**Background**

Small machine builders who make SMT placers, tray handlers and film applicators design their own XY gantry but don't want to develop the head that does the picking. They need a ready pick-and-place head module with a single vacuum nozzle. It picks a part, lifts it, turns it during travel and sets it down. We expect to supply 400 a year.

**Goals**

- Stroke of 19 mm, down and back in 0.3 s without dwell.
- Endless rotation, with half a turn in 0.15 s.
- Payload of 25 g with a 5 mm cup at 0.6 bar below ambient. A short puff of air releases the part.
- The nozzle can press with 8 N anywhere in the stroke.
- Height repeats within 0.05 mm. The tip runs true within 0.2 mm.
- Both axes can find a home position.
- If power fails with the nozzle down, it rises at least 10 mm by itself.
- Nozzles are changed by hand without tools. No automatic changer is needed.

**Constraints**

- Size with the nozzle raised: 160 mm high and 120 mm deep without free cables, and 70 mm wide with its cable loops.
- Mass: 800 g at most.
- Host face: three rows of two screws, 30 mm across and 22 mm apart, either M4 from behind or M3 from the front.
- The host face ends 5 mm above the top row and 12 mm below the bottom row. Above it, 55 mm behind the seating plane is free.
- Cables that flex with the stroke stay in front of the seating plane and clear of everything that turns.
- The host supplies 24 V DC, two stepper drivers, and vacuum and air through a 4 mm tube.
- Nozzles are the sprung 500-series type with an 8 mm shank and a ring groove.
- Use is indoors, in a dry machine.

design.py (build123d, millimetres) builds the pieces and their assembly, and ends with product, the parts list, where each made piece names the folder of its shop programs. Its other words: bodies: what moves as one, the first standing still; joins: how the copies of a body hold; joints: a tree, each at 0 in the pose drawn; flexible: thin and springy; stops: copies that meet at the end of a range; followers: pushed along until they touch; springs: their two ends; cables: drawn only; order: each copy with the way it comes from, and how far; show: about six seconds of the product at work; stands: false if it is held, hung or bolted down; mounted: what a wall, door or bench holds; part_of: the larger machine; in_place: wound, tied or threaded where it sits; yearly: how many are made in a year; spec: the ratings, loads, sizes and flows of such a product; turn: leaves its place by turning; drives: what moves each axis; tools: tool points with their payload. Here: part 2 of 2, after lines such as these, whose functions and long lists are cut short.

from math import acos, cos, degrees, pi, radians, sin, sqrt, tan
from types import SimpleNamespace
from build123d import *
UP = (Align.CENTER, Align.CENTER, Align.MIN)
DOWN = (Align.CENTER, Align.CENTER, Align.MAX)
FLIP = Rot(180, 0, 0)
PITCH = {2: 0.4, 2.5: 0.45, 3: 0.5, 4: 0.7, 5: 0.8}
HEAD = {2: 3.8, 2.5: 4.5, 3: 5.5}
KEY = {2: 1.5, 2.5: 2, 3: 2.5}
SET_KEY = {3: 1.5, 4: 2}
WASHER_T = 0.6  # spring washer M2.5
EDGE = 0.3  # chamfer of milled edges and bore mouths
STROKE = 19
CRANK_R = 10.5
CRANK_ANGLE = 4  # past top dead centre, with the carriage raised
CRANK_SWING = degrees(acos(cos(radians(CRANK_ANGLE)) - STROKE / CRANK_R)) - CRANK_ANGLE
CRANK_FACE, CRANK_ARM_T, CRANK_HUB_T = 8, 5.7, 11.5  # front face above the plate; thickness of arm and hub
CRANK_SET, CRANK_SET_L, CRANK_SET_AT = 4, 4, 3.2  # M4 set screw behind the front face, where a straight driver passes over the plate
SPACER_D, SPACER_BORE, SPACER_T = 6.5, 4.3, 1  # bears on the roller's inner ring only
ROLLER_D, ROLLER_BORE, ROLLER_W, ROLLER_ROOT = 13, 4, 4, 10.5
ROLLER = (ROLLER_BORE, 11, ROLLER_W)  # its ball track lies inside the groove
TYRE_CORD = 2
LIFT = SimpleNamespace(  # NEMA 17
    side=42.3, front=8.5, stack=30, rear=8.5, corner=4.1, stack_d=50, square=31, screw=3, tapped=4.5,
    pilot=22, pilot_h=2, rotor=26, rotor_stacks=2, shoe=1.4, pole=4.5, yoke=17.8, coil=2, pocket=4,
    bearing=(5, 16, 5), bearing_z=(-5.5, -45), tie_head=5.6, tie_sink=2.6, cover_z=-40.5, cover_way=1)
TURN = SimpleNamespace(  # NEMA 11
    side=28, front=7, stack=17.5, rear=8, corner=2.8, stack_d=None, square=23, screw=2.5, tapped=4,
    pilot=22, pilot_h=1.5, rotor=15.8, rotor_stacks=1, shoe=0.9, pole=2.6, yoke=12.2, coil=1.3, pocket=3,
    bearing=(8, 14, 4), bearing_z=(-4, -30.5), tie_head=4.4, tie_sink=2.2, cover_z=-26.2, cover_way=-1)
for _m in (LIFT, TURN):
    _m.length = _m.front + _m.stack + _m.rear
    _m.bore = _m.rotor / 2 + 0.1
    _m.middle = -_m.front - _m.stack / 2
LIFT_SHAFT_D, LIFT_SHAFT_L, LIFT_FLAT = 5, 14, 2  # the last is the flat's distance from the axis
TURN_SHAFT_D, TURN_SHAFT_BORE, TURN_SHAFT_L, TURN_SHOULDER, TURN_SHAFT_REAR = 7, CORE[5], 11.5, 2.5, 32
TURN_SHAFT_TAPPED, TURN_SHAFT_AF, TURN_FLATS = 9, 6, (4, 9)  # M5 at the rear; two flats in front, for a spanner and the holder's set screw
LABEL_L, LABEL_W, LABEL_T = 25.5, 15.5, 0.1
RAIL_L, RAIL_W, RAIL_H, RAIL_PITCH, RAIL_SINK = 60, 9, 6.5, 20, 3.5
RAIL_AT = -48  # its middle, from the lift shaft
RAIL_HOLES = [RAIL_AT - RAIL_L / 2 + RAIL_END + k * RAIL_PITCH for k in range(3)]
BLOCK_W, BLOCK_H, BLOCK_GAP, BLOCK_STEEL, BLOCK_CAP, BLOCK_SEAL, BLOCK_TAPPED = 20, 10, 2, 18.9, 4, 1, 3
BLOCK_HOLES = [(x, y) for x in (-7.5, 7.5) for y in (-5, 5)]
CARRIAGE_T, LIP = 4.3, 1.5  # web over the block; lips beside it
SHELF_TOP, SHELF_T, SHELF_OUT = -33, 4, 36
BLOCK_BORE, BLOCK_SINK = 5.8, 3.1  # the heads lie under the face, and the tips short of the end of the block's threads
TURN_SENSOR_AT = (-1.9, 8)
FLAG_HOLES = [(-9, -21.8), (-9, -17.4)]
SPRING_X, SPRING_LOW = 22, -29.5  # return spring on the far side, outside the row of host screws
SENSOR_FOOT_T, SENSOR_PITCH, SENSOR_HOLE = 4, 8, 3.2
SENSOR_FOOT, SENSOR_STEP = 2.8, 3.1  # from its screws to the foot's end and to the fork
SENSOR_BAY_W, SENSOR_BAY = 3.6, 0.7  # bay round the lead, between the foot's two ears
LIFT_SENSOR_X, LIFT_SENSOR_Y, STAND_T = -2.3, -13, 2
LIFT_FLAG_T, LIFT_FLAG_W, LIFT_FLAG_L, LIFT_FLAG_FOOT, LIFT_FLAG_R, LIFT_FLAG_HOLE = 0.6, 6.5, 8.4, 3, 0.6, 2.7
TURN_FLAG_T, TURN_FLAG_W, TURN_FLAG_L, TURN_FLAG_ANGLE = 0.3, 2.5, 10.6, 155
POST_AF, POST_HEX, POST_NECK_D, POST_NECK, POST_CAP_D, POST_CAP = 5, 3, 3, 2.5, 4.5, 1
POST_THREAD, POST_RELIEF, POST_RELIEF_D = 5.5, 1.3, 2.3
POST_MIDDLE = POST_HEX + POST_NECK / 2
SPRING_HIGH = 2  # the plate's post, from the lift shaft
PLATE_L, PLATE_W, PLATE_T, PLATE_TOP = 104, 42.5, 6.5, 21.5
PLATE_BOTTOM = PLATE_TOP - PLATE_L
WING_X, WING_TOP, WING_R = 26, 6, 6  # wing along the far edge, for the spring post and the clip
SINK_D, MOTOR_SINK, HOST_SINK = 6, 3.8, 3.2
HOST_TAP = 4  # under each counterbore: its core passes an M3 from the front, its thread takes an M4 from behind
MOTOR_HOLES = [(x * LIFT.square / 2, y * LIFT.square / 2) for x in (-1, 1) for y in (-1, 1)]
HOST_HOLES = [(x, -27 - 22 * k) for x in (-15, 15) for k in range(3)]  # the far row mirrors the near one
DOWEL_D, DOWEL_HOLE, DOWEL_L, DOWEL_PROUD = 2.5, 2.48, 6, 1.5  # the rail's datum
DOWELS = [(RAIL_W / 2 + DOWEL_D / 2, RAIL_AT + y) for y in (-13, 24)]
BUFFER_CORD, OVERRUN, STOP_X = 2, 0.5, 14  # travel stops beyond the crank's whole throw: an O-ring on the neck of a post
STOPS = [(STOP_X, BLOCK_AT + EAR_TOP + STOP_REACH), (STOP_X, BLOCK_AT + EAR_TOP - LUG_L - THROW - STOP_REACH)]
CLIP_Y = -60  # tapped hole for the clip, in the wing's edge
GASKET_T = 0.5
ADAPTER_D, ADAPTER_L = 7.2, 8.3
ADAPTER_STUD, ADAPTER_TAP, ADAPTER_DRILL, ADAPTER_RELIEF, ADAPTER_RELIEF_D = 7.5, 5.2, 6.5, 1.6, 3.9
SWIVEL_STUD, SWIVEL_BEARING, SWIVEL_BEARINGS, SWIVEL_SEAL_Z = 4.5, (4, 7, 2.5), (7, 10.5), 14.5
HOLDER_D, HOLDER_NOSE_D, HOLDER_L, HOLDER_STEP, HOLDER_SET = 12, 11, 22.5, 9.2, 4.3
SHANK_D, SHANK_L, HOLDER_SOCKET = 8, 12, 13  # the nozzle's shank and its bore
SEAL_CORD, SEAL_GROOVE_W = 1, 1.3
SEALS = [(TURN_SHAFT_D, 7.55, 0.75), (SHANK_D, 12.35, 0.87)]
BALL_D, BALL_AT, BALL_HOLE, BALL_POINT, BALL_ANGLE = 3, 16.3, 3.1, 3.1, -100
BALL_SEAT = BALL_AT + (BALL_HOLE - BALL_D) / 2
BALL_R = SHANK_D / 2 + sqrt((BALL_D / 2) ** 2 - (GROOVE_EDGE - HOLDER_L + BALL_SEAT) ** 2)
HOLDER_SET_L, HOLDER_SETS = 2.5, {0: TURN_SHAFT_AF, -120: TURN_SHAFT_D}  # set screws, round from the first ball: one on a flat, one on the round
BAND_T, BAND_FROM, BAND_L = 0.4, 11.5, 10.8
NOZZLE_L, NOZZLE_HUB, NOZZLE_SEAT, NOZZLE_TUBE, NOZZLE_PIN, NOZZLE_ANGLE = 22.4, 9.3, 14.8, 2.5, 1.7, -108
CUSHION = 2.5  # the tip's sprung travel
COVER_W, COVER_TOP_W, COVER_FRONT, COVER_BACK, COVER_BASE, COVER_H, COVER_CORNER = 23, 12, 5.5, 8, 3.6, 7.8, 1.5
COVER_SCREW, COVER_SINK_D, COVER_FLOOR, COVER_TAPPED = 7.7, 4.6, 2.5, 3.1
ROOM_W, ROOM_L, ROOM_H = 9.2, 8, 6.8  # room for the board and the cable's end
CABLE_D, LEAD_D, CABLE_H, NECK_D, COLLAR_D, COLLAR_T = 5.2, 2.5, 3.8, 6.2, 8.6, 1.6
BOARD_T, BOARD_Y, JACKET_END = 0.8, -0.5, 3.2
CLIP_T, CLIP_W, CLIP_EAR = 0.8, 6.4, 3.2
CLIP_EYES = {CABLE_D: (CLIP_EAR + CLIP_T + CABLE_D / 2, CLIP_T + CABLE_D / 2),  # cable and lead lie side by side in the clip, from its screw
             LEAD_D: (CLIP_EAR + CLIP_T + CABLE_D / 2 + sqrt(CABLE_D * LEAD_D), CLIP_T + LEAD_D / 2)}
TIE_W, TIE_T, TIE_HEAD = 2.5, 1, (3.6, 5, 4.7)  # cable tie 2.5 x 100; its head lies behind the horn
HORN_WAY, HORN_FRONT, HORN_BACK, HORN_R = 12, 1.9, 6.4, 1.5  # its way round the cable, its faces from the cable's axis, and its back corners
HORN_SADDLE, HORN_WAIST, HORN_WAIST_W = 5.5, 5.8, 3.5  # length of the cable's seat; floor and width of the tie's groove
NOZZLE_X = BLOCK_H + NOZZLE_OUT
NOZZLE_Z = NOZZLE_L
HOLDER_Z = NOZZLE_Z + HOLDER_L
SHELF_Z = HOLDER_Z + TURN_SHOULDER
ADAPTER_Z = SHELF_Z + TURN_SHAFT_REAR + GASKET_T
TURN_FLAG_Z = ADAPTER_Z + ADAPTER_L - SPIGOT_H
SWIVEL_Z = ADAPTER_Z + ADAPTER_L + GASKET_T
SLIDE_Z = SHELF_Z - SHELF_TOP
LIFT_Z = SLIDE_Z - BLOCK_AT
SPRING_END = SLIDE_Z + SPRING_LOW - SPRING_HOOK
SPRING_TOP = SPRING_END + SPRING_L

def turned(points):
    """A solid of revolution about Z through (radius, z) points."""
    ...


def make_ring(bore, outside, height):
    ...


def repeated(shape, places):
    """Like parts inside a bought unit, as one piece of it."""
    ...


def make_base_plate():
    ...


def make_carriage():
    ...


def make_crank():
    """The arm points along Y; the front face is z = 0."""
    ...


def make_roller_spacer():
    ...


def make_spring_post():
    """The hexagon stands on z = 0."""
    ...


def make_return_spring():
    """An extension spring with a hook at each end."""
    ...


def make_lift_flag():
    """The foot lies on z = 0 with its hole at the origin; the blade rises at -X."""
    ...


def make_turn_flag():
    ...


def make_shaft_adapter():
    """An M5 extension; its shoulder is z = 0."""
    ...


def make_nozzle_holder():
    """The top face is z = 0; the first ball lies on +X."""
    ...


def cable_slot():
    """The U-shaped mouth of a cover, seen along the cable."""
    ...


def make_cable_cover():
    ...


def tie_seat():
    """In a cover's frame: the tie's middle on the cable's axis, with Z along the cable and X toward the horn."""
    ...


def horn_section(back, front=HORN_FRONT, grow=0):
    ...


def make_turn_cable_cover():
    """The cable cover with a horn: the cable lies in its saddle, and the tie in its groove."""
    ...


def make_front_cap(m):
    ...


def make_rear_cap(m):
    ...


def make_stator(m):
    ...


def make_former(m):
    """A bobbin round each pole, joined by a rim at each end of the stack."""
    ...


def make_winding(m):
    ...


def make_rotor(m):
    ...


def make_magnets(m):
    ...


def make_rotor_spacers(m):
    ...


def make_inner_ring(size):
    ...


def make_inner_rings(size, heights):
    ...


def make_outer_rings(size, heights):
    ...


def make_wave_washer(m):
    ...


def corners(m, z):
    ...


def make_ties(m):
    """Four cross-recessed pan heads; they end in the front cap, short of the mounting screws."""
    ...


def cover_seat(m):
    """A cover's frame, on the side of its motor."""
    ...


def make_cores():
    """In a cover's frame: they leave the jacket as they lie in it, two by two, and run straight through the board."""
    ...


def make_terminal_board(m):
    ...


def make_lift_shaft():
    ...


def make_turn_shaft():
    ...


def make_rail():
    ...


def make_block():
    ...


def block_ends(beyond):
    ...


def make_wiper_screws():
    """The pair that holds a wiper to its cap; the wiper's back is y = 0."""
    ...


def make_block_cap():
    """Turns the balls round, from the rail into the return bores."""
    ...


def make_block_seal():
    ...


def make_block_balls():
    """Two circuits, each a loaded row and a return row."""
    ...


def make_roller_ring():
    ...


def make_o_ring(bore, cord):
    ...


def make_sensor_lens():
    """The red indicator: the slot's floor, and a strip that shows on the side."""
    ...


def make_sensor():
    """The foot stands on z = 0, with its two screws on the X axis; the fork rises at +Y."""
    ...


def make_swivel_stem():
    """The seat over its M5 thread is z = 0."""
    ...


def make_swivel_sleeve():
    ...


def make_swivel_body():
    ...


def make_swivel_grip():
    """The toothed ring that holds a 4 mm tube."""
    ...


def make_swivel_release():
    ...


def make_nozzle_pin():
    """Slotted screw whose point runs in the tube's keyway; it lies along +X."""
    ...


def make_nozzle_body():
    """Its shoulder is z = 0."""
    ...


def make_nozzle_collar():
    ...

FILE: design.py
def make_nozzle_tip():
    r, cone = NOZZLE_TUBE / 2 - 0.015, -NOZZLE_SEAT - 1.4
    with BuildPart() as tip:
        add(turned([(0.6, 4), (r, 4), (r, cone), (0.42, 1.2 - NOZZLE_L), (0.42, -NOZZLE_L), (0.25, -NOZZLE_L), (0.25, 2 - NOZZLE_L), (0.6, cone)]))
        with BuildSketch(Plane.YZ.offset(0.9)):
            with Locations((0, -NOZZLE_PIN - CUSHION / 2)):
                SlotCenterToCenter(CUSHION, 1.04, rotation=90)
        extrude(amount=1, mode=Mode.SUBTRACT)
    return tip.part


def make_nozzle_seat():
    r = NOZZLE_TUBE / 2 - 0.015
    return turned([(r, -NOZZLE_SEAT), (1.95, -NOZZLE_SEAT), (1.95, -NOZZLE_SEAT - 1), (1.6, -NOZZLE_SEAT - 1.4), (r, -NOZZLE_SEAT - 1.4)])


def make_nozzle_spring():
    wire, radius, length = 0.3, 1.6, NOZZLE_SEAT - NOZZLE_HUB
    with BuildPart() as spring:
        with BuildLine():
            helix = Helix((length - wire) / 6, length - wire, radius, (0, 0, wire / 2))
        with BuildSketch(Plane(helix @ 0, z_dir=helix % 0)):
            Circle(wire / 2)
        sweep(is_frenet=True)
    return spring.part


def make_band():
    """Clear tube as it sits, stretched over the balls; in the holder's frame."""
    def skin(grow, ball):
        slope = radians(42)
        with BuildPart() as blister:
            with BuildSketch(Plane.XZ):
                with BuildLine():
                    arc = CenterArc((0, 0), ball, 90, -degrees(slope))
                    foot = arc @ 1 + Vector(cos(slope), -sin(slope)) * 2.6
                    Polyline(arc @ 1, foot, (0, foot.Y), arc @ 0)
                make_face()
            revolve(axis=Axis.Z)
        with BuildPart() as solid:
            with Locations((0, 0, -BAND_FROM)):
                Cylinder(HOLDER_NOSE_D / 2 + grow, BAND_L, align=DOWN, rotation=(0, 0, 60))
            with Locations(*[Rot(0, 0, 120 * k) * Pos(BALL_R, 0, -BALL_SEAT) * Rot(0, 90, 0) for k in range(3)]):
                add(blister.part)
        return solid.part
    return skin(BAND_T, BALL_D / 2 + BAND_T) - skin(0, BALL_D / 2 - 0.1)


# ======== Bought: cable fittings and fasteners

def make_grommet():
    """In a cover's frame: collar outside, neck in the slot, and wings inside that take the cable's pull."""
    wall = COVER_FRONT - ROOM_L / 2
    with BuildPart() as grommet:
        with BuildSketch(Plane.XZ.offset(-COVER_FRONT)):
            with Locations((0, CABLE_H)):
                Circle(COLLAR_D / 2)
            Rectangle(COLLAR_D, 2, align=(Align.CENTER, Align.MAX), mode=Mode.SUBTRACT)
        extrude(amount=-COLLAR_T)
        extrude(Plane.XZ.offset(-COVER_FRONT) * cable_slot(), amount=wall)
        with Locations((0, ROOM_L / 2, 0)):
            Box(ROOM_W - 0.4, 0.8, ROOM_H - 0.1, align=(Align.CENTER, Align.MAX, Align.MIN))
        with Locations(Pos(0, COVER_FRONT, CABLE_H) * Rot(90, 0, 0)):
            Cylinder(CABLE_D / 2, 2 * COVER_FRONT, mode=Mode.SUBTRACT)
    return grommet.part


def bundle_section(grow=0):
    """The outline round cable and lead, side by side."""
    (x0, y0), (x1, y1) = CLIP_EYES.values()
    lean = Vector(x1 - x0, y1 - y0).get_angle(Vector(1, 0))
    under, over = Vector(0, -1), Vector(0, 1).rotate(Axis.Z, -2 * lean)
    large, small = ((Vector(*eye), d / 2 + grow) for d, eye in CLIP_EYES.items())
    with BuildSketch() as section:
        for middle, r in (large, small):
            with Locations(middle):
                Circle(r)
        Polygon(*[middle + side * r for (middle, r), side in ((large, under), (small, under), (small, over), (large, over))], align=None)
    return section.sketch


def make_clip():
    """A P-clip, one size under its bundle, as it sits round it; the cables run along Y, and the screw is at the origin."""
    with BuildPart() as clip:
        with BuildSketch(Plane.XZ):
            with Locations((-CLIP_EAR, 0)):
                Rectangle(CLIP_EAR + CLIP_EYES[CABLE_D][0], 2 * CLIP_T, align=Align.MIN)
            add(bundle_section(CLIP_T))
            add(bundle_section(), mode=Mode.SUBTRACT)
        extrude(amount=CLIP_W / 2, both=True)
        Hole(3.2 / 2)
    return clip.part


def make_cable_tie():
    """As it sits, drawn tight round cable and horn, with its tail cut off; the cable runs along Z."""
    with BuildPart() as tie:
        for grow, mode in ((TIE_T, Mode.ADD), (0, Mode.SUBTRACT)):
            Cylinder(CABLE_D / 2 + grow, TIE_W, mode=mode)
            extrude(horn_section(HORN_WAIST, 0, grow), amount=TIE_W / 2, both=True, mode=mode)
        with Locations((HORN_BACK, 0, 0)):
            Box(*TIE_HEAD, align=(Align.MIN, Align.CENTER, Align.CENTER))
        fillet(tie.faces().sort_by(Axis.X)[-1].edges(), TIE_T / 2)
    return tie.part


def make_host_plug(d, length, cable):
    """Overmoulded, with four sockets and a keyway; the cable enters at z = 0."""
    with BuildPart() as plug:
        Cylinder(d / 2, length, align=UP)
        chamfer(plug.edges().filter_by(GeomType.CIRCLE), EDGE)
        with Locations((d / 2, 0, length)):
            Box(d / 4, d / 5, length / 2, align=DOWN, mode=Mode.SUBTRACT)
        Cylinder(cable / 2, 2, align=UP, mode=Mode.SUBTRACT)
        with Locations((0, 0, length)):
            with PolarLocations(d / 4.5, 4, 45):
                Hole(d / 12, length / 2)
    return plug.part


def make_label():
    with BuildPart() as label:
        with BuildSketch():
            RectangleRounded(LABEL_L, LABEL_W, 1.2)
        extrude(amount=LABEL_T)
    return label.part


def shank(d, length):
    with BuildPart() as bolt:
        Cylinder(d / 2, length, align=DOWN)
        chamfer(bolt.edges().group_by(Axis.Z)[0], 0.12 * d)
    return bolt.part


def key_socket(af, top, depth):
    with BuildPart() as socket:
        with BuildSketch(Plane.XY.offset(top)):
            RegularPolygon(af / 2, 6, major_radius=False)
        extrude(amount=-depth)
    return socket.part


def make_cap_screw(d, length):
    with BuildPart() as screw:
        Cylinder(HEAD[d] / 2, d, align=UP)
        chamfer(screw.edges().group_by(Axis.Z)[-1], 0.1 * d)
        with BuildSketch(Plane.XY.offset(0.2 * d)):  # knurl
            with PolarLocations(HEAD[d] / 2, 24, 7.5):
                RegularPolygon(0.05 * d, 4)
        extrude(amount=d, mode=Mode.SUBTRACT)
        add(shank(d, length))
        add(key_socket(KEY[d], d, 0.55 * d), mode=Mode.SUBTRACT)
    return screw.part


def make_button_screw(length):
    """ISO 7380, M4."""
    with BuildPart() as screw:
        with BuildSketch(Plane.XZ):
            with BuildLine():
                Polyline((1.55, 2.2), (0, 2.2), (0, 0), (3.8, 0), (3.8, 0.33))
                RadiusArc((3.8, 0.33), (1.55, 2.2), -4.2)
            make_face()
        revolve(axis=Axis.Z)
        add(shank(4, length))
        add(key_socket(2.5, 2.2, 1.4), mode=Mode.SUBTRACT)
    return screw.part


def make_set_screw(d, length):
    """ISO 4026."""
    with BuildPart() as screw:
        add(shank(d, length))
        add(key_socket(SET_KEY[d], 0, 0.39 * length), mode=Mode.SUBTRACT)
    return screw.part


def make_sensor_spacer():
    with BuildPart() as spacer:
        add(key_socket(5, STAND_T, STAND_T))
        add(turned([(1.35, 0), (2.45, 0), (3, 0.3), (3, STAND_T - 0.3), (2.45, STAND_T), (1.35, STAND_T)]), mode=Mode.INTERSECT)
    return spacer.part


def make_spring_washer():
    with BuildPart() as washer:
        add(make_ring(2.6, 5.1, WASHER_T))
        Box(3, 0.3, WASHER_T, align=(Align.MIN, Align.CENTER, Align.MIN), mode=Mode.SUBTRACT)
    return washer.part


def make_dowel():
    with BuildPart() as dowel:
        Cylinder(DOWEL_D / 2, DOWEL_L, align=UP)
        chamfer(dowel.edges().filter_by(GeomType.CIRCLE), 0.2)
    return dowel.part


def make_ball():
    with BuildPart() as ball:
        Sphere(BALL_D / 2)
    return ball.part


# ======== Places

ON_PLATE = Pos(0, 0, LIFT_Z) * Plane.YZ.location
ON_BLOCK = Pos(0, 0, SLIDE_Z) * Plane.YZ.location
ON_CARRIAGE = ON_BLOCK * Pos(0, 0, BLOCK_H)
ON_CRANK = ON_PLATE * Rot(0, 0, CRANK_ANGLE) * Pos(0, 0, CRANK_FACE)
ON_ROLLER = ON_CRANK * Pos(0, CRANK_R, SPACER_T)
LIFT_MOTOR = ON_PLATE * Pos(0, 0, -PLATE_T) * Rot(0, 0, 90)
LIFT_ROTOR = ON_PLATE * Pos(0, 0, -PLATE_T) * Rot(0, 0, CRANK_ANGLE)
TURN_MOTOR = Pos(NOZZLE_X, 0, SHELF_Z) * FLIP
COVERS = [LIFT_MOTOR * cover_seat(LIFT), TURN_MOTOR * cover_seat(TURN)]
TIE = COVERS[1] * tie_seat()
LIFT_SENSOR = Pos(LIFT_SENSOR_X, LIFT_SENSOR_Y, LIFT_Z + PLATE_BOTTOM - STAND_T - SENSOR_FOOT_T) * Rot(0, 0, -90)
TURN_SENSOR = ON_CARRIAGE * Pos(*TURN_SENSOR_AT, CARRIAGE_T) * Rot(0, 0, -90)
LIFT_FLAG = ON_CARRIAGE * Pos(*FLAG_HOLES[0]) * FLIP
SWIVEL = Pos(NOZZLE_X, 0, SWIVEL_Z) * Rot(0, 0, -10)
HOLDER = Pos(NOZZLE_X, 0, HOLDER_Z) * Rot(0, 0, BALL_ANGLE)
NOZZLE = Pos(NOZZLE_X, 0, NOZZLE_Z) * Rot(0, 0, NOZZLE_ANGLE)
ADAPTER = Pos(NOZZLE_X, 0, ADAPTER_Z) * Rot(0, 0, TURN_FLAG_ANGLE)
CLIP = Plane((-PLATE_T / 2, WING_X, LIFT_Z + CLIP_Y), x_dir=(1, 0, 0), z_dir=(0, 1, 0)).location  # its loop turns forward, away from the host
HOST_PLUGS = {  # where each lead enters its plug, and the way it points
    "lift motor": ((-33.8, 8.1, LIFT_Z + 45), (-0.67, 0.15, 0.72)), "turn motor": ((2.8, 30, LIFT_Z - 70), (-0.15, 0.15, -0.98)),
    "lift sensor": ((-52.3, 20, LIFT_Z + 43.9), (-0.35, -0.45, 0.82)), "turn sensor": ((8, 28.3, LIFT_Z - 70), (0.25, 0.05, -0.97))}
PLUG_PLACE = {name: Plane(point, z_dir=direction).location for name, (point, direction) in HOST_PLUGS.items()}


def at(place, *point):
    """A point of a placed piece, in the product's frame."""
    return list((place * Pos(*point)).position)


if __name__ == "__main__":
    m3x4, m3x6, m3x8 = (make_cap_screw(3, length) for length in (4, 6, 8))
    m25x4, m25x8, m25x10 = (make_cap_screw(2.5, length) for length in (4, 8, 10))
    m2x5, crank_set, holder_set = make_cap_screw(2, 5), make_set_screw(CRANK_SET, CRANK_SET_L), make_set_screw(3, HOLDER_SET_L)
    sensor, lens, post, stand, dowel, ball = make_sensor(), make_sensor_lens(), make_spring_post(), make_sensor_spacer(), make_dowel(), make_ball()
    grommet, label, washer = make_grommet(), make_label(), make_spring_washer()
    buffer, gasket = make_o_ring(POST_NECK_D, BUFFER_CORD), make_ring(5, ADAPTER_D, GASKET_T)
    power_plug, signal_plug = make_host_plug(6.2, 8, CABLE_D), make_host_plug(3.6, 8, LEAD_D)
    sensor_holes = [Pos(s * SENSOR_PITCH / 2, 0, 0) for s in (-1, 1)]
    assembly = Compound(children=[
        ON_PLATE * make_base_plate(),  # Base plate-1
        *[ON_PLATE * Pos(x, y, DOWEL_PROUD - DOWEL_L) * dowel for x, y in DOWELS],  # Dowel
        LIFT_MOTOR * make_front_cap(LIFT),  # Lift motor front cap-1
        LIFT_MOTOR * make_stator(LIFT),  # Lift motor stator-1
        LIFT_MOTOR * make_rear_cap(LIFT),  # Lift motor rear cap-1
        LIFT_MOTOR * make_former(LIFT),  # Lift motor former-1
        LIFT_MOTOR * make_winding(LIFT),  # Lift motor winding-1
        LIFT_MOTOR * make_terminal_board(LIFT),  # Lift motor board-1
        COVERS[0] * make_cores(),  # Lift motor cores-1
        LIFT_MOTOR * Pos(0, 0, LIFT.bearing_z[1] - 0.6) * make_wave_washer(LIFT),  # Lift motor preload washer-1
        LIFT_MOTOR * make_ties(LIFT),  # Lift motor ties-1
        LIFT_MOTOR * make_outer_rings(LIFT.bearing, LIFT.bearing_z),  # Lift motor outer rings-1
        LIFT_ROTOR * make_inner_rings(LIFT.bearing, LIFT.bearing_z),  # Lift motor inner rings-1
        LIFT_ROTOR * make_lift_shaft(),  # Lift motor shaft-1
        LIFT_ROTOR * make_rotor(LIFT),  # Lift motor rotor-1
        LIFT_ROTOR * make_magnets(LIFT),  # Lift motor magnets-1
        LIFT_ROTOR * make_rotor_spacers(LIFT),  # Lift motor spacers-1
        *[ON_PLATE * Pos(x, y, -MOTOR_SINK) * m3x6 for x, y in MOTOR_HOLES],  # Lift motor screw
        ON_CRANK * make_crank(),  # Crank-1
        ON_CRANK * Pos(0, -LIFT_FLAT - CRANK_SET_L, -CRANK_SET_AT) * Rot(90, 0, 0) * crank_set,  # Crank set screw-1
        ON_CRANK * Pos(0, CRANK_R, 0) * make_roller_spacer(),  # Roller spacer-1
        ON_ROLLER * make_inner_ring(ROLLER),  # Roller inner ring-1
        ON_ROLLER * make_roller_ring(),  # Roller outer ring-1
        ON_ROLLER * Pos(0, 0, ROLLER_W / 2) * make_o_ring(ROLLER_ROOT, TYRE_CORD),  # Roller tyre-1
        ON_ROLLER * Pos(0, 0, ROLLER_W) * make_button_screw(10),  # Roller screw-1
        ON_PLATE * Pos(0, RAIL_AT, 0) * make_rail(),  # Rail-1
        *[ON_PLATE * Pos(0, y, RAIL_H - RAIL_SINK) * m3x8 for y in RAIL_HOLES],  # Rail screw
        ON_BLOCK * make_block(),  # Guide block-1
        ON_BLOCK * repeated(make_block_cap(), block_ends(0)),  # Guide caps-1
        ON_BLOCK * repeated(make_block_seal(), block_ends(BLOCK_CAP)),  # Guide wipers-1
        ON_BLOCK * repeated(make_wiper_screws(), block_ends(BLOCK_CAP)),  # Guide wiper fixings-1
        ON_BLOCK * make_block_balls(),  # Guide balls-1
        *[ON_PLATE * Pos(x, y, 0) * post for x, y in STOPS],  # Stop post
        *[ON_PLATE * Pos(x, y, POST_MIDDLE) * buffer for x, y in STOPS],  # Buffer
        ON_CARRIAGE * make_carriage(),  # Carriage-1
        *[ON_CARRIAGE * Pos(x, y, CARRIAGE_T - BLOCK_SINK) * m3x4 for x, y in BLOCK_HOLES],  # Carriage screw
        ON_PLATE * Pos(SPRING_X, SPRING_HIGH, 0) * post,  # Spring post-1
        ON_CARRIAGE * Pos(SPRING_X, SPRING_LOW, -LIP) * FLIP * post,  # Spring post-2
        Pos(POST_MIDDLE, SPRING_X, SPRING_END) * Rot(0, 0, -90) * make_return_spring(),  # Return spring-1
        LIFT_FLAG * make_lift_flag(),  # Lift flag-1
        LIFT_FLAG * Pos(0, 0, LIFT_FLAG_T) * m25x4,  # Flag screw-1
        *[place * sensor for place in (LIFT_SENSOR, TURN_SENSOR)],  # Slot sensor
        *[place * lens for place in (LIFT_SENSOR, TURN_SENSOR)],  # Sensor lens
        *[LIFT_SENSOR * p * Pos(0, 0, SENSOR_FOOT_T) * stand for p in sensor_holes],  # Sensor spacer
        *[LIFT_SENSOR * p * FLIP * m25x10 for p in sensor_holes],  # Lift sensor screw
        *[TURN_SENSOR * p * Pos(0, 0, SENSOR_FOOT_T) * m25x8 for p in sensor_holes],  # Turn sensor screw
        TURN_MOTOR * make_front_cap(TURN),  # Turn motor front cap-1
        TURN_MOTOR * make_stator(TURN),  # Turn motor stator-1
        TURN_MOTOR * make_rear_cap(TURN),  # Turn motor rear cap-1
        TURN_MOTOR * make_former(TURN),  # Turn motor former-1
        TURN_MOTOR * make_winding(TURN),  # Turn motor winding-1
        TURN_MOTOR * make_terminal_board(TURN),  # Turn motor board-1
        COVERS[1] * make_cores(),  # Turn motor cores-1
        TURN_MOTOR * Pos(0, 0, TURN.bearing_z[1] - 0.6) * make_wave_washer(TURN),  # Turn motor preload washer-1
        TURN_MOTOR * make_ties(TURN),  # Turn motor ties-1
        TURN_MOTOR * make_outer_rings(TURN.bearing, TURN.bearing_z),  # Turn motor outer rings-1
        TURN_MOTOR * make_inner_rings(TURN.bearing, TURN.bearing_z),  # Turn motor inner rings-1
        TURN_MOTOR * Rot(0, 0, -BALL_ANGLE) * make_turn_shaft(),  # Turn motor shaft-1
        TURN_MOTOR * make_rotor(TURN),  # Turn motor rotor-1
        TURN_MOTOR * make_magnets(TURN),  # Turn motor magnets-1
        TURN_MOTOR * make_rotor_spacers(TURN),  # Turn motor spacers-1
        *[TURN_MOTOR * p * washer for p in corners(TURN, SHELF_T)],  # Lock washer
        *[TURN_MOTOR * p * m25x8 for p in corners(TURN, SHELF_T + WASHER_T)],  # Turn motor screw
        ADAPTER * make_shaft_adapter(),  # Shaft adapter-1
        *[Pos(NOZZLE_X, 0, z - GASKET_T) * gasket for z in (ADAPTER_Z, SWIVEL_Z)],  # Sealing washer
        Pos(NOZZLE_X, 0, TURN_FLAG_Z) * Rot(0, 0, TURN_FLAG_ANGLE) * make_turn_flag(),  # Turn flag-1
        SWIVEL * make_swivel_stem(),  # Swivel stem-1
        SWIVEL * make_inner_rings(SWIVEL_BEARING, SWIVEL_BEARINGS),  # Swivel inner rings-1
        SWIVEL * make_outer_rings(SWIVEL_BEARING, SWIVEL_BEARINGS),  # Swivel outer rings-1
        SWIVEL * make_swivel_sleeve(),  # Swivel sleeve-1
        SWIVEL * Pos(0, 0, SWIVEL_SEAL_Z) * make_o_ring(3.85, 1.55),  # Swivel rotary seal-1
        SWIVEL * make_swivel_body(),  # Swivel body-1
        SWIVEL * Pos(0, 0, 24.3) * make_o_ring(3.8, 1.55),  # Swivel tube seal-1
        SWIVEL * make_swivel_grip(),  # Swivel grip ring-1
        SWIVEL * make_swivel_release(),  # Swivel release ring-1
        HOLDER * make_nozzle_holder(),  # Nozzle holder-1
        *[HOLDER * Rot(0, 0, a) * Pos(across / 2 + HOLDER_SET_L, 0, -HOLDER_SET) * Rot(0, 90, 0) * holder_set for a, across in HOLDER_SETS.items()],  # Holder set screw
        HOLDER * Pos(0, 0, -SEALS[0][1]) * make_o_ring(TURN_SHAFT_D, SEAL_CORD),  # Shaft O-ring-1
        HOLDER * Pos(0, 0, -SEALS[1][1]) * make_o_ring(SHANK_D, SEAL_CORD),  # Nozzle O-ring-1
        *[HOLDER * Rot(0, 0, 120 * k) * Pos(BALL_R, 0, -BALL_SEAT) * ball for k in range(3)],  # Detent ball
        HOLDER * make_band(),  # Retaining band-1

        NOZZLE * make_nozzle_body(),  # Nozzle body-1
        NOZZLE * make_nozzle_collar(),  # Nozzle collar-1
        NOZZLE * make_nozzle_pin(),  # Nozzle pin-1
        NOZZLE * make_nozzle_tip(),  # Nozzle tip-1
        NOZZLE * make_nozzle_seat(),  # Nozzle seat-1
        NOZZLE * Pos(0, 0, -NOZZLE_SEAT) * make_nozzle_spring(),  # Nozzle spring-1
        *[place * grommet for place in COVERS],  # Grommet
        COVERS[0] * make_cable_cover(),  # Cable cover-1
        COVERS[1] * make_turn_cable_cover(),  # Turn cable cover-1
        *[place * Pos(s * COVER_SCREW, 0, COVER_FLOOR) * m2x5 for place in COVERS for s in (-1, 1)],  # Cover screw
        TIE * make_cable_tie(),  # Cable tie-1
        CLIP * make_clip(),  # Cable clip-1
        CLIP * Pos(0, 0, 2 * CLIP_T) * m3x6,  # Clip screw-1
        *[PLUG_PLACE[name] * power_plug for name in ("lift motor", "turn motor")],  # Power plug
        *[PLUG_PLACE[name] * signal_plug for name in ("lift sensor", "turn sensor")],  # Signal plug
        Pos(-PLATE_T + LIFT.middle + 0.5, -LIFT.side / 2, LIFT_Z + 0.4) * Plane.XZ.location * label,  # Label-1
        Pos(NOZZLE_X + 1.7, -TURN.side / 2, SHELF_Z + 15.9) * Plane.XZ.location * Rot(0, 0, 90) * label,  # Label-2
    ])


# ======== Product

def unit(name, **inside):
    """The parts of one bought unit: (material, finish, grams) and, if it has any, threads."""
    return {part.replace("_", " "): {"bought": name, "material": p[0], "finish": p[1], "grams": p[2], **({"threads": p[3]} if p[3:] else {})}
            for part, p in inside.items()}


def thread(d, start, end, male=False):
    return {"male": male, "d": d, "pitch": PITCH[d], "from": list(start), "to": list(end)}


def motor(prefix, name, m, grams, shaft_threads=()):
    flange = [thread(m.screw, p.position, p.position - Vector(0, 0, m.tapped)) for p in corners(m, 0)]
    side = [thread(2, (m.side / 2, s * COVER_SCREW, m.cover_z), (m.side / 2 - COVER_TAPPED, s * COVER_SCREW, m.cover_z)) for s in (-1, 1)]
    inside = {"front cap": ("die-cast aluminium", "#34373b paint", flange), "rear cap": ("die-cast aluminium", "#34373b paint", side),
              "stator": ("laminated steel", "#3e4145 paint", ()), "former": ("PA6", "white plastic", ()), "winding": ("copper", "copper", ()),
              "board": ("FR4", "green plastic", ()), "cores": ("copper", "copper", ()), "preload washer": ("steel", "blackened steel", ()),
              "ties": ("steel", "zinc steel", ()), "outer rings": ("bearing steel", "ground steel", ()), "inner rings": ("bearing steel", "ground steel", ()),
              "shaft": ("stainless steel 303", "ground steel", shaft_threads), "rotor": ("laminated steel", "ground steel", ()),
              "magnets": ("NdFeB", "nickel", ()), "spacers": ("PA6", "black plastic", ())}
    return {f"{prefix} {part}": {"bought": name, "material": material, "finish": finish, "grams": g, **({"threads": list(threads)} if threads else {})}
            for (part, (material, finish, threads)), g in zip(inside.items(), grams)}


def copies(name, count):
    return [f"{name}-{k + 1}" for k in range(count)]


def parts(prefix, *names):
    return [f"{prefix} {name}-1" for name in names]


def motor_case(prefix):
    return parts(prefix, "front cap", "stator", "rear cap", "former", "winding", "board", "cores", "preload washer", "ties", "outer rings")


def motor_rotor(prefix):
    return parts(prefix, "shaft", "rotor", "magnets", "spacers", "inner rings")


def put(names, way, travel=30, **more):
    return {"put": [names] if isinstance(names, str) else names, "from": list(way), "travel": travel, **more}


def screws(size, finish="blackened steel"):
    return {"bought": size, "finish": finish}


def way(place, *direction):
    """A direction of a placed piece, in the product's frame."""
    return list(Vector(at(place, *direction)) - place.position)


def lead(d, *through):
    return {"d": d, "finish": "#2b2d30 rubber", "through": [[body, list(point), list(direction)] for body, point, direction in through]}


def clipped(d):
    """Where a cable enters and leaves the clip, on its way down."""
    reach, height = CLIP_EYES[d]
    return [("frame", at(CLIP, reach, s * CLIP_W / 2, height), BELOW) for s in (-1, 1)]


ANODISED, BLACK = "#33373c anodised aluminium", "#2c2f34 plastic"
FRONT, BACK, FAR, NEAR, ABOVE, BELOW = (1, 0, 0), (-1, 0, 0), (0, 1, 0), (0, -1, 0), (0, 0, 1), (0, 0, -1)
GUIDE = parts("Guide", "block", "caps", "wipers", "wiper fixings", "balls")
SWIVEL_STEM = parts("Swivel", "stem", "inner rings")
SWIVEL_HEAD = parts("Swivel", "sleeve", "outer rings", "rotary seal", "body", "tube seal", "grip ring", "release ring")
NOZZLE_FIXED, NOZZLE_SLIDING = parts("Nozzle", "body", "collar", "pin", "spring"), parts("Nozzle", "tip", "seat")
BALL_WAYS = [way(HOLDER * Rot(0, 0, 120 * k), 1, 0, 0) for k in range(3)]
TIP = [NOZZLE_X, 0, NOZZLE_Z - NOZZLE_L]
LEAD_ROOT = (0, 1 + SENSOR_BAY - SENSOR_FOOT, SENSOR_FOOT_T / 2)

product = {
    "name": "SMT pick-and-place head module",
    "yearly": 400,
    "stands": False,
    # The plate's back seats on the host from the lift motor down to the plate's end. Six M4 from behind are reached straight at any height of the
    # carriage. Six M3 from the front do too: the middle pair with the carriage lowered, the lowest, beside the shelf, by a ball-end key with it raised.
    "mounted": ["Base plate-1"],
    "part_of": "pick-and-place machine",
    "pieces": {
        "Base plate": {"folder": "base_plate", "material": "aluminium 6061-T6", "finish": ANODISED,
                       "threads": [thread(HOST_TAP, (x, y, -PLATE_T), (x, y, -HOST_SINK)) for x, y in HOST_HOLES]},
        "Carriage": {"folder": "carriage", "material": "aluminium 6061-T6", "finish": ANODISED},
        "Crank": {"folder": "crank", "material": "aluminium 6061-T6", "finish": ANODISED},
        "Roller spacer": {"folder": "roller_spacer", "material": "stainless steel 303", "finish": "stainless steel"},
        **{name: {"folder": "spring_post", "material": "stainless steel 303", "finish": "stainless steel",
                  "threads": [thread(3, (0, 0, 0), (0, 0, -POST_THREAD), True)]} for name in ("Spring post", "Stop post")},
        "Return spring": {"folder": "return_spring", "material": "spring steel", "finish": "blackened steel"},
        "Lift flag": {"folder": "lift_flag", "material": "stainless steel 304", "finish": "stainless steel"},
        "Turn flag": {"folder": "turn_flag", "material": "stainless steel 304", "finish": "stainless steel"},
        "Shaft adapter": {"folder": "shaft_adapter", "material": "brass C360", "finish": "nickel",
                          "threads": [thread(5, (0, 0, 0), (0, 0, -ADAPTER_STUD), True), thread(5, (0, 0, ADAPTER_L), (0, 0, ADAPTER_L - ADAPTER_TAP))]},
        "Nozzle holder": {"folder": "nozzle_holder", "material": "free-cutting steel 11SMnPb30", "finish": "blackened steel"},
        "Cable cover": {"folder": "cable_cover", "material": "PA12", "finish": BLACK},
        "Turn cable cover": {"folder": "turn_cable_cover", "material": "PA12", "finish": BLACK},
        **motor("Lift motor", "NEMA 17 hybrid stepper motor 42 x 47, short D shaft 5, 1.5 A, 0.5 N m, with cable", LIFT,
                (27, 25, 178, 1.7, 24, 0.2, 0.1, 0.1, 10, 6.8, 2.2, 8.7, 89, 10.5, 0.2)),
        **motor("Turn motor", "NEMA 11 hybrid stepper motor 28 x 32, hollow shaft 7 with flats, 2.1 V 1 A, 0.06 N m, with cable", TURN,
                (10, 10, 50, 0.8, 10, 0.2, 0.1, 0.1, 4.8, 3.4, 2, 10, 15.5, 1.4, 0.2),
                [thread(5, (0, 0, -TURN_SHAFT_REAR), (0, 0, TURN_SHAFT_TAPPED - TURN_SHAFT_REAR))]),
        **unit("profile rail and carriage miniature 9, standard, 60 long, 1.86 kN",
               Rail=("bearing steel", "ground steel", 23), Guide_caps=("acetal", "#12a04a plastic", 1.1), Guide_wipers=("rubber NBR", "#d81e26 plastic", 0.2),
               Guide_wiper_fixings=("steel", "zinc steel", 0.3), Guide_balls=("bearing steel", "chrome", 0.9),
               Guide_block=("bearing steel", "ground steel", 14, [thread(3, (x, y, BLOCK_H), (x, y, BLOCK_H - BLOCK_TAPPED)) for x, y in BLOCK_HOLES])),
        **unit("U-groove ball bearing 4 x 13 x 4", Roller_inner_ring=("bearing steel", "ground steel", 0.5), Roller_outer_ring=("bearing steel", "ground steel", 2)),
        **unit("L-shaped slot photo sensor, PM-L25 pattern, 5 to 24 V, 15 mA, NPN", Slot_sensor=("PBT", "#2e3138 plastic", 1.3), Sensor_lens=("PC", "#e0202a plastic", 0.1)),
        **unit("rotary push-in fitting M5, 4 mm tube, for vacuum, 1500 rpm",
               Swivel_stem=("brass", "nickel", 3.2, [thread(5, (0, 0, 0), (0, 0, -SWIVEL_STUD), True)]), Swivel_sleeve=("brass", "nickel", 2.3),
               Swivel_inner_rings=("bearing steel", "ground steel", 0.25), Swivel_outer_rings=("bearing steel", "ground steel", 0.5),
               Swivel_rotary_seal=("rubber NBR", "black rubber", 0.04), Swivel_tube_seal=("rubber NBR", "black rubber", 0.04),
               Swivel_body=("PBT", "#dcdcd2 plastic", 1.3), Swivel_grip_ring=("stainless steel 304", "stainless steel", 0.04),
               Swivel_release_ring=("acetal", "#1447d6 plastic", 0.2)),
        **unit("sprung quick-change vacuum nozzle, 500 series, bore 0.5",
               Nozzle_body=("stainless steel 420", "stainless steel", 6.5), Nozzle_collar=("acetal", "#3fc043 plastic", 0.6),
               Nozzle_pin=("stainless steel 420", "stainless steel", 0.1), Nozzle_tip=("stainless steel 420", "blackened steel", 0.6),
               Nozzle_seat=("acetal", "#3fc043 plastic", 0.02), Nozzle_spring=("stainless steel 304", "stainless steel", 0.04)),
        "Roller tyre": {"bought": "O-ring 10 x 2, stretched into its groove", "material": "rubber NBR", "finish": "black rubber", "grams": 0.15},
        "Shaft O-ring": {"bought": "ORING 7x1", "material": "rubber NBR"},
        "Nozzle O-ring": {"bought": "ORING 8x1", "material": "rubber NBR"},
        "Sealing washer": {"bought": "nylon sealing washer M5, 5 x 7.2 x 0.5", "material": "PA6", "finish": "#8a8d90 plastic", "grams": 0.02},
        "Detent ball": {"bought": "BALL 3", "finish": "chrome"},
        "Retaining band": {"bought": "silicone tube 10 x 11, 11 long", "material": "silicone", "finish": "clear", "grams": 0.2},
        "Buffer": {"bought": "ORING 3x2", "material": "rubber NBR"},
        "Dowel": {"bought": "ISO2338 2.5x6"},
        "Grommet": {"bought": "strain relief with collar, moulded on the 5.2 mm motor cable", "material": "rubber NBR", "finish": "#2c2f34 rubber", "grams": 0.2},
        "Power plug": {"bought": "keyed round cable plug, 4 ways, 3 A", "material": "PA6", "finish": BLACK, "grams": 0.4},
        "Signal plug": {"bought": "keyed round cable plug, 4 ways, 1 A", "material": "PA6", "finish": BLACK, "grams": 0.15},
        "Cable clip": {"bought": "nylon P-clip 6 mm, 6.4 wide, M3", "material": "PA6", "finish": BLACK, "grams": 0.2},
        "Cable tie": {"bought": "black nylon cable tie 2.5 x 100, 80 N, drawn tight", "material": "PA66", "finish": BLACK, "grams": 0.15, "flexible": True},
        "Label": {"bought": "blank self-adhesive label 25 x 15", "material": "PET", "finish": "#e6e6e4 plastic", "grams": 0.05},
        "Sensor spacer": {"bought": "hexagon spacer 2.7 x 5 x 2", "material": "brass", "finish": "nickel", "grams": 0.3},
        "Lock washer": {"bought": "spring lock washer M2.5, DIN 127 B, 2.6 x 5.1 x 0.6", "material": "stainless steel 304", "finish": "stainless steel", "grams": 0.07},
        "Lift motor screw": screws("ISO4762 M3x6"), "Rail screw": screws("ISO4762 M3x8"),
        "Carriage screw": screws("ISO4762 M3x4"), "Flag screw": screws("ISO4762 M2.5x4"), "Lift sensor screw": screws("ISO4762 M2.5x10"),
        "Turn sensor screw": screws("ISO4762 M2.5x8"), "Turn motor screw": screws("ISO4762 M2.5x8"), "Cover screw": screws("ISO4762 M2x5"),
        "Clip screw": screws("ISO4762 M3x6"), "Roller screw": screws("ISO7380 M4x10"),
        "Crank set screw": screws("ISO4026 M4x4"), "Holder set screw": screws("ISO4026 M3x2.5"),
    },
    "bodies": {
        "frame": ["Base plate-1"],
        "crank": [*motor_rotor("Lift motor"), "Crank-1", "Crank set screw-1", "Roller spacer-1", "Roller inner ring-1", "Roller screw-1"],
        "roller": ["Roller outer ring-1", "Roller tyre-1"],
        "carriage": [*GUIDE, "Carriage-1", *copies("Carriage screw", 4), "Spring post-2", "Lift flag-1", "Flag screw-1", "Slot sensor-2", "Sensor lens-2",
                     *copies("Turn sensor screw", 2), *motor_case("Turn motor"), *copies("Lock washer", 4), *copies("Turn motor screw", 4),
                     "Grommet-2", "Turn cable cover-1", "Cover screw-3", "Cover screw-4", "Cable tie-1", "Label-2"],
        "spindle": [*motor_rotor("Turn motor"), "Shaft adapter-1", *copies("Sealing washer", 2), "Turn flag-1", *SWIVEL_STEM, "Nozzle holder-1",
                    *copies("Holder set screw", 2), "Shaft O-ring-1", "Nozzle O-ring-1", *copies("Detent ball", 3), "Retaining band-1", *NOZZLE_FIXED],
        "swivel": SWIVEL_HEAD,
        "tip": NOZZLE_SLIDING,
    },
    # The detent balls are the snap: the band presses them into the shank's ring groove, and their friction and the O-ring's turn the nozzle.
    # It is changed by hand, at about 7 N; the lift is sprung upward and works no changer.
    # Retaining compound fills the play of the keyed flag, so its home angle, taught once, outlasts a change of swivel.
    "joins": [["Dowel-1", "Base plate-1", "press"], ["Dowel-2", "Base plate-1", "press"],
              *[[ball, "Nozzle body-1", "snap"] for ball in copies("Detent ball", 3)],
              ["Cable tie-1", "Turn cable cover-1", "tie"],
              ["Turn flag-1", "Shaft adapter-1", "glue"], ["Label-1", "Lift motor stator-1", "glue"], ["Label-2", "Turn motor stator-1", "glue"]],
    "joints": [
        {"name": "crank", "type": "hinge", "on": "frame", "moves": "crank", "at": [0, 0, LIFT_Z], "axis": FRONT, "range": [0, CRANK_SWING]},
        {"name": "roller", "type": "hinge", "on": "crank", "moves": "roller", "at": at(ON_ROLLER, 0, 0, ROLLER_W / 2), "axis": FRONT},
        {"name": "lift", "type": "slide", "on": "frame", "moves": "carriage", "at": [BLOCK_H / 2, 0, SLIDE_Z], "axis": ABOVE, "range": [-STROKE, 0]},
        {"name": "turn", "type": "hinge", "on": "carriage", "moves": "spindle", "at": [NOZZLE_X, 0, SHELF_Z], "axis": ABOVE},
        {"name": "swivel", "type": "hinge", "on": "spindle", "moves": "swivel", "at": at(SWIVEL, 0, 0, 10), "axis": ABOVE},
        {"name": "cushion", "type": "slide", "on": "spindle", "moves": "tip", "at": at(NOZZLE, 0, 0, -4), "axis": ABOVE, "range": [0, CUSHION]},
    ],
    # The crank sets both ends of the lift and never reaches the buffers. They catch the carriage's lug when a hand pulls it down or the roller is off.
    "followers": [{"joint": "lift", "between": ["Carriage-1", "Roller tyre-1"], "toward": 1}],
    "stops": [{"joint": "cushion", "at": end, "between": ["Nozzle tip-1", "Nozzle pin-1"]} for end in (0, CUSHION)],
    "springs": [{"copy": "Return spring-1", "from": ["carriage", [POST_MIDDLE, SPRING_X, SPRING_END]], "to": ["frame", [POST_MIDDLE, SPRING_X, SPRING_TOP]]},
                {"copy": "Nozzle spring-1", "from": ["tip", at(NOZZLE, 0, 0, -NOZZLE_SEAT)], "to": ["spindle", at(NOZZLE, 0, 0, -NOZZLE_HUB)]}],
    "drives": [{"joint": "crank", "by": ["Lift motor stator-1", "Lift motor rotor-1"], "rated": 0.25, "peak": 0.5, "speed": 1900, "brake": False},
               {"joint": "turn", "by": ["Turn motor stator-1", "Turn motor rotor-1"], "rated": 0.03, "peak": 0.06, "speed": 4800, "brake": False}],
    # The payload is the head's, with a 5 mm cup; the fine tip that is fitted carries chips to 0.25 g.
    "tools": [{"on": "Nozzle tip-1", "at": TIP, "payload_kg": 0.025}],
    # Supply: one rail from the host, 24 V DC (12 to 24), 3 A, fused there. The host's stop button cuts both drivers;
    # the spring then lifts the nozzle against the motor's detent torque, to within 4 mm of the top.
    #   Lift motor    host chopper driver Z, 1.5 A a phase   cable 1, 4 x 0.35 mm2, Power plug-1 to the motor's board
    #   Turn motor    host chopper driver R, 1.0 A a phase   cable 2, 4 x 0.35 mm2, Power plug-2 to the motor's board
    #   Lift sensor   24 V, 15 mA, NPN to the Z input        cable 3, 4 x 0.09 mm2, Signal plug-1
    #   Turn sensor   24 V, 15 mA, NPN to the R home input   cable 4, 4 x 0.09 mm2, Signal plug-2
    # Cables 2 and 4 roll in loops between carriage and clip, in front of the mounting face; their true length is that with the carriage raised.
    # Cable 2 is tied to its cover's horn beside the turn flag, with 122 free between tie and clip, so its loop rolls only beyond the flag.
    # Cable 4 is clamped 100 from its sensor, so that its loop lies on the carriage's face, under the roller's track, at any height of the carriage.
    # Cable 3 leaves its sensor backward, passes under the host's edge and rises loose, 10 or more behind that face.
    "cables": [
        lead(CABLE_D, ("frame", at(COVERS[0], 0, JACKET_END, CABLE_H), FRONT), ("frame", at(COVERS[0], 0, COVER_FRONT + 0.5, CABLE_H), FRONT),
             ("frame", (-29.5, 5.7, LIFT_Z + 33.5), (0.13, 0.27, 0.95)), ("frame", *HOST_PLUGS["lift motor"])),
        lead(CABLE_D, ("carriage", at(COVERS[1], 0, JACKET_END, CABLE_H), ABOVE), ("carriage", at(COVERS[1], 0, COVER_FRONT + COLLAR_T, CABLE_H), ABOVE),
             ("carriage", at(TIE, 0, 0, 0), way(TIE, 0, 0, 1)), ("carriage", (25, 18, LIFT_Z - 5.5), (-0.7, 0.54, 0.47)),
             ("carriage", (10.5, 26.5, LIFT_Z), (-0.82, 0.57, 0.05)), ("carriage", (-3.5, 36.5, LIFT_Z - 16), BELOW),
             *clipped(CABLE_D), ("frame", *HOST_PLUGS["turn motor"])),
        lead(LEAD_D, ("frame", at(LIFT_SENSOR, *LEAD_ROOT), BACK), ("frame", (-14, -6, LIFT_Z - 86.5), (-0.45, 0.89, 0)),
             ("frame", (-22, 12, LIFT_Z - 76), (-0.25, 0.5, 0.83)), ("frame", (-26, 22, LIFT_Z - 41), (-0.3, 0.15, 0.94)), ("frame", (-39, 24, LIFT_Z - 24), (-0.82, 0, 0.57)),
             ("frame", (-51, 24, LIFT_Z - 6), ABOVE), ("frame", (-48, 24, LIFT_Z + 28), (-0.1, -0.05, 0.99)), ("frame", *HOST_PLUGS["lift sensor"])),
        lead(LEAD_D, ("carriage", at(TURN_SENSOR, *LEAD_ROOT), NEAR), ("carriage", (17, -13, LIFT_Z - 17.5), ABOVE),
             ("carriage", (17, -1, LIFT_Z - 5.5), FAR), ("carriage", (14.5, 17, LIFT_Z - 15.5), (-0.22, 0.56, -0.8)),
             *clipped(LEAD_D), ("frame", *HOST_PLUGS["turn sensor"])),
    ],
    "order": [
        put("Base plate-1", BACK),
        put(copies("Dowel", 2), FRONT),
        put([*motor_case("Lift motor"), *motor_rotor("Lift motor")], BACK),
        put(copies("Lift motor screw", 4), FRONT),
        put("Crank-1", FRONT),  # pushed home on the bearing's inner ring
        put("Crank set screw-1", way(ON_CRANK, 0, -1, 0), 10),
        put(["Rail-1", *GUIDE], FRONT),
        put(copies("Rail screw", 2), FRONT),
        put("Rail screw-3", FRONT, aside={name: [0, 0, -STROKE] for name in GUIDE}),
        put(copies("Stop post", 2), FRONT),
        put(copies("Buffer", 2), FRONT),
        put("Spring post-1", FRONT),
        {"group": "carriage", "steps": [put("Carriage-1", FRONT), put("Lift flag-1", BACK), put("Flag screw-1", BACK), put("Spring post-2", BACK)]},
        put("@carriage", FRONT),
        put(copies("Carriage screw", 4), FRONT),
        {"group": "roller", "steps": [put(["Roller inner ring-1", "Roller outer ring-1"], FRONT), put("Roller tyre-1", FRONT)]},
        put("Roller spacer-1", FRONT),
        put("@roller", FRONT),
        put("Roller screw-1", FRONT),
        put("Return spring-1", FAR),
        put([*motor_case("Turn motor"), *motor_rotor("Turn motor")], ABOVE, 90),
        put(["Slot sensor-2", "Sensor lens-2"], FRONT),
        put(copies("Turn sensor screw", 2), FRONT),
        put(copies("Lock washer", 4), BELOW),
        put(copies("Turn motor screw", 4), BELOW),
        put("Sealing washer-1", ABOVE),
        put("Shaft adapter-1", ABOVE),  # 0.8 N m by a 2.5 key, against a 6 spanner on the shaft's flats
        {"put": ["Turn flag-1"], "path": [[0, 0, 1], [30, 0, 0]]},
        put("Sealing washer-2", ABOVE),
        put([*SWIVEL_STEM, *SWIVEL_HEAD], ABOVE),  # 0.8 N m on its hexagon, against the key, which now holds the adapter from below
        {"group": "holder", "steps": [put("Nozzle holder-1", ABOVE), put("Shaft O-ring-1", ABOVE), put("Nozzle O-ring-1", BELOW),
                                      *[put(f"Detent ball-{k + 1}", BALL_WAYS[k], 10) for k in range(3)], put("Retaining band-1", BELOW)]},
        put("@holder", BELOW),
        *[put(f"Holder set screw-{k + 1}", way(HOLDER * Rot(0, 0, a), 1, 0, 0), 6) for k, a in enumerate(HOLDER_SETS)],
        put(copies("Sensor spacer", 2), BELOW),
        put(["Slot sensor-1", "Sensor lens-1"], BELOW),
        put(copies("Lift sensor screw", 2), BELOW),
        # Each motor comes with its cable soldered on; the strain relief is laid on the case, and the cover traps it.
        put("Grommet-1", ABOVE), put("Cable cover-1", ABOVE), put(["Cover screw-1", "Cover screw-2"], ABOVE),
        put("Grommet-2", FRONT), put("Turn cable cover-1", FRONT), put(["Cover screw-3", "Cover screw-4"], FRONT),
        {"put": ["Cable tie-1"], "in_place": "tied"},
        put("Cable clip-1", FAR), put("Clip screw-1", FAR),
        put([*copies("Power plug", 2), *copies("Signal plug", 2)], FAR),
        put([*NOZZLE_FIXED, *NOZZLE_SLIDING], BELOW, 15, aside={f"Detent ball-{k + 1}": [0.55 * v for v in BALL_WAYS[k]] for k in range(3)}),
        put(copies("Label", 2), NEAR),
    ],
    "show": [{"move": {"crank": CRANK_SWING}, "seconds": 0.8}, {"move": {"cushion": 1}, "seconds": 0.2},  # pick
             {"move": {"crank": 0, "cushion": 0}, "seconds": 0.8}, {"move": {"turn": 270, "swivel": -270}, "seconds": 1},  # lift, and turn the part
             {"move": {"crank": CRANK_SWING}, "seconds": 0.8}, {"move": {"cushion": 1}, "seconds": 0.2},  # place
             {"move": {"crank": 0, "cushion": 0}, "seconds": 0.8}, {"move": {"turn": 0, "swivel": 0}, "seconds": 1}],  # lift, and home
    "spec": {"grams": 700, "volts": 24,
             "mates": [["Base plate-1", "NEMA 17"], ["Base plate-1", "M4"], ["Carriage-1", "NEMA 11"], ["Shaft adapter-1", "M5"]],
             "work": [{"drive": "crank", "by": "motor", "out": "lift", "travel": STROKE, "newtons": 8, "rated": 250}],
             "loads": [{"on": "Nozzle body-1", "newtons": 8, "way": ABOVE, "at": TIP}],
             "flows": [{"of": "air", "bar": 0.6, "in": at(SWIVEL, 0, 0, 21), "out": [NOZZLE_X, 0, 0.5], "bore": 0.45}]},
}
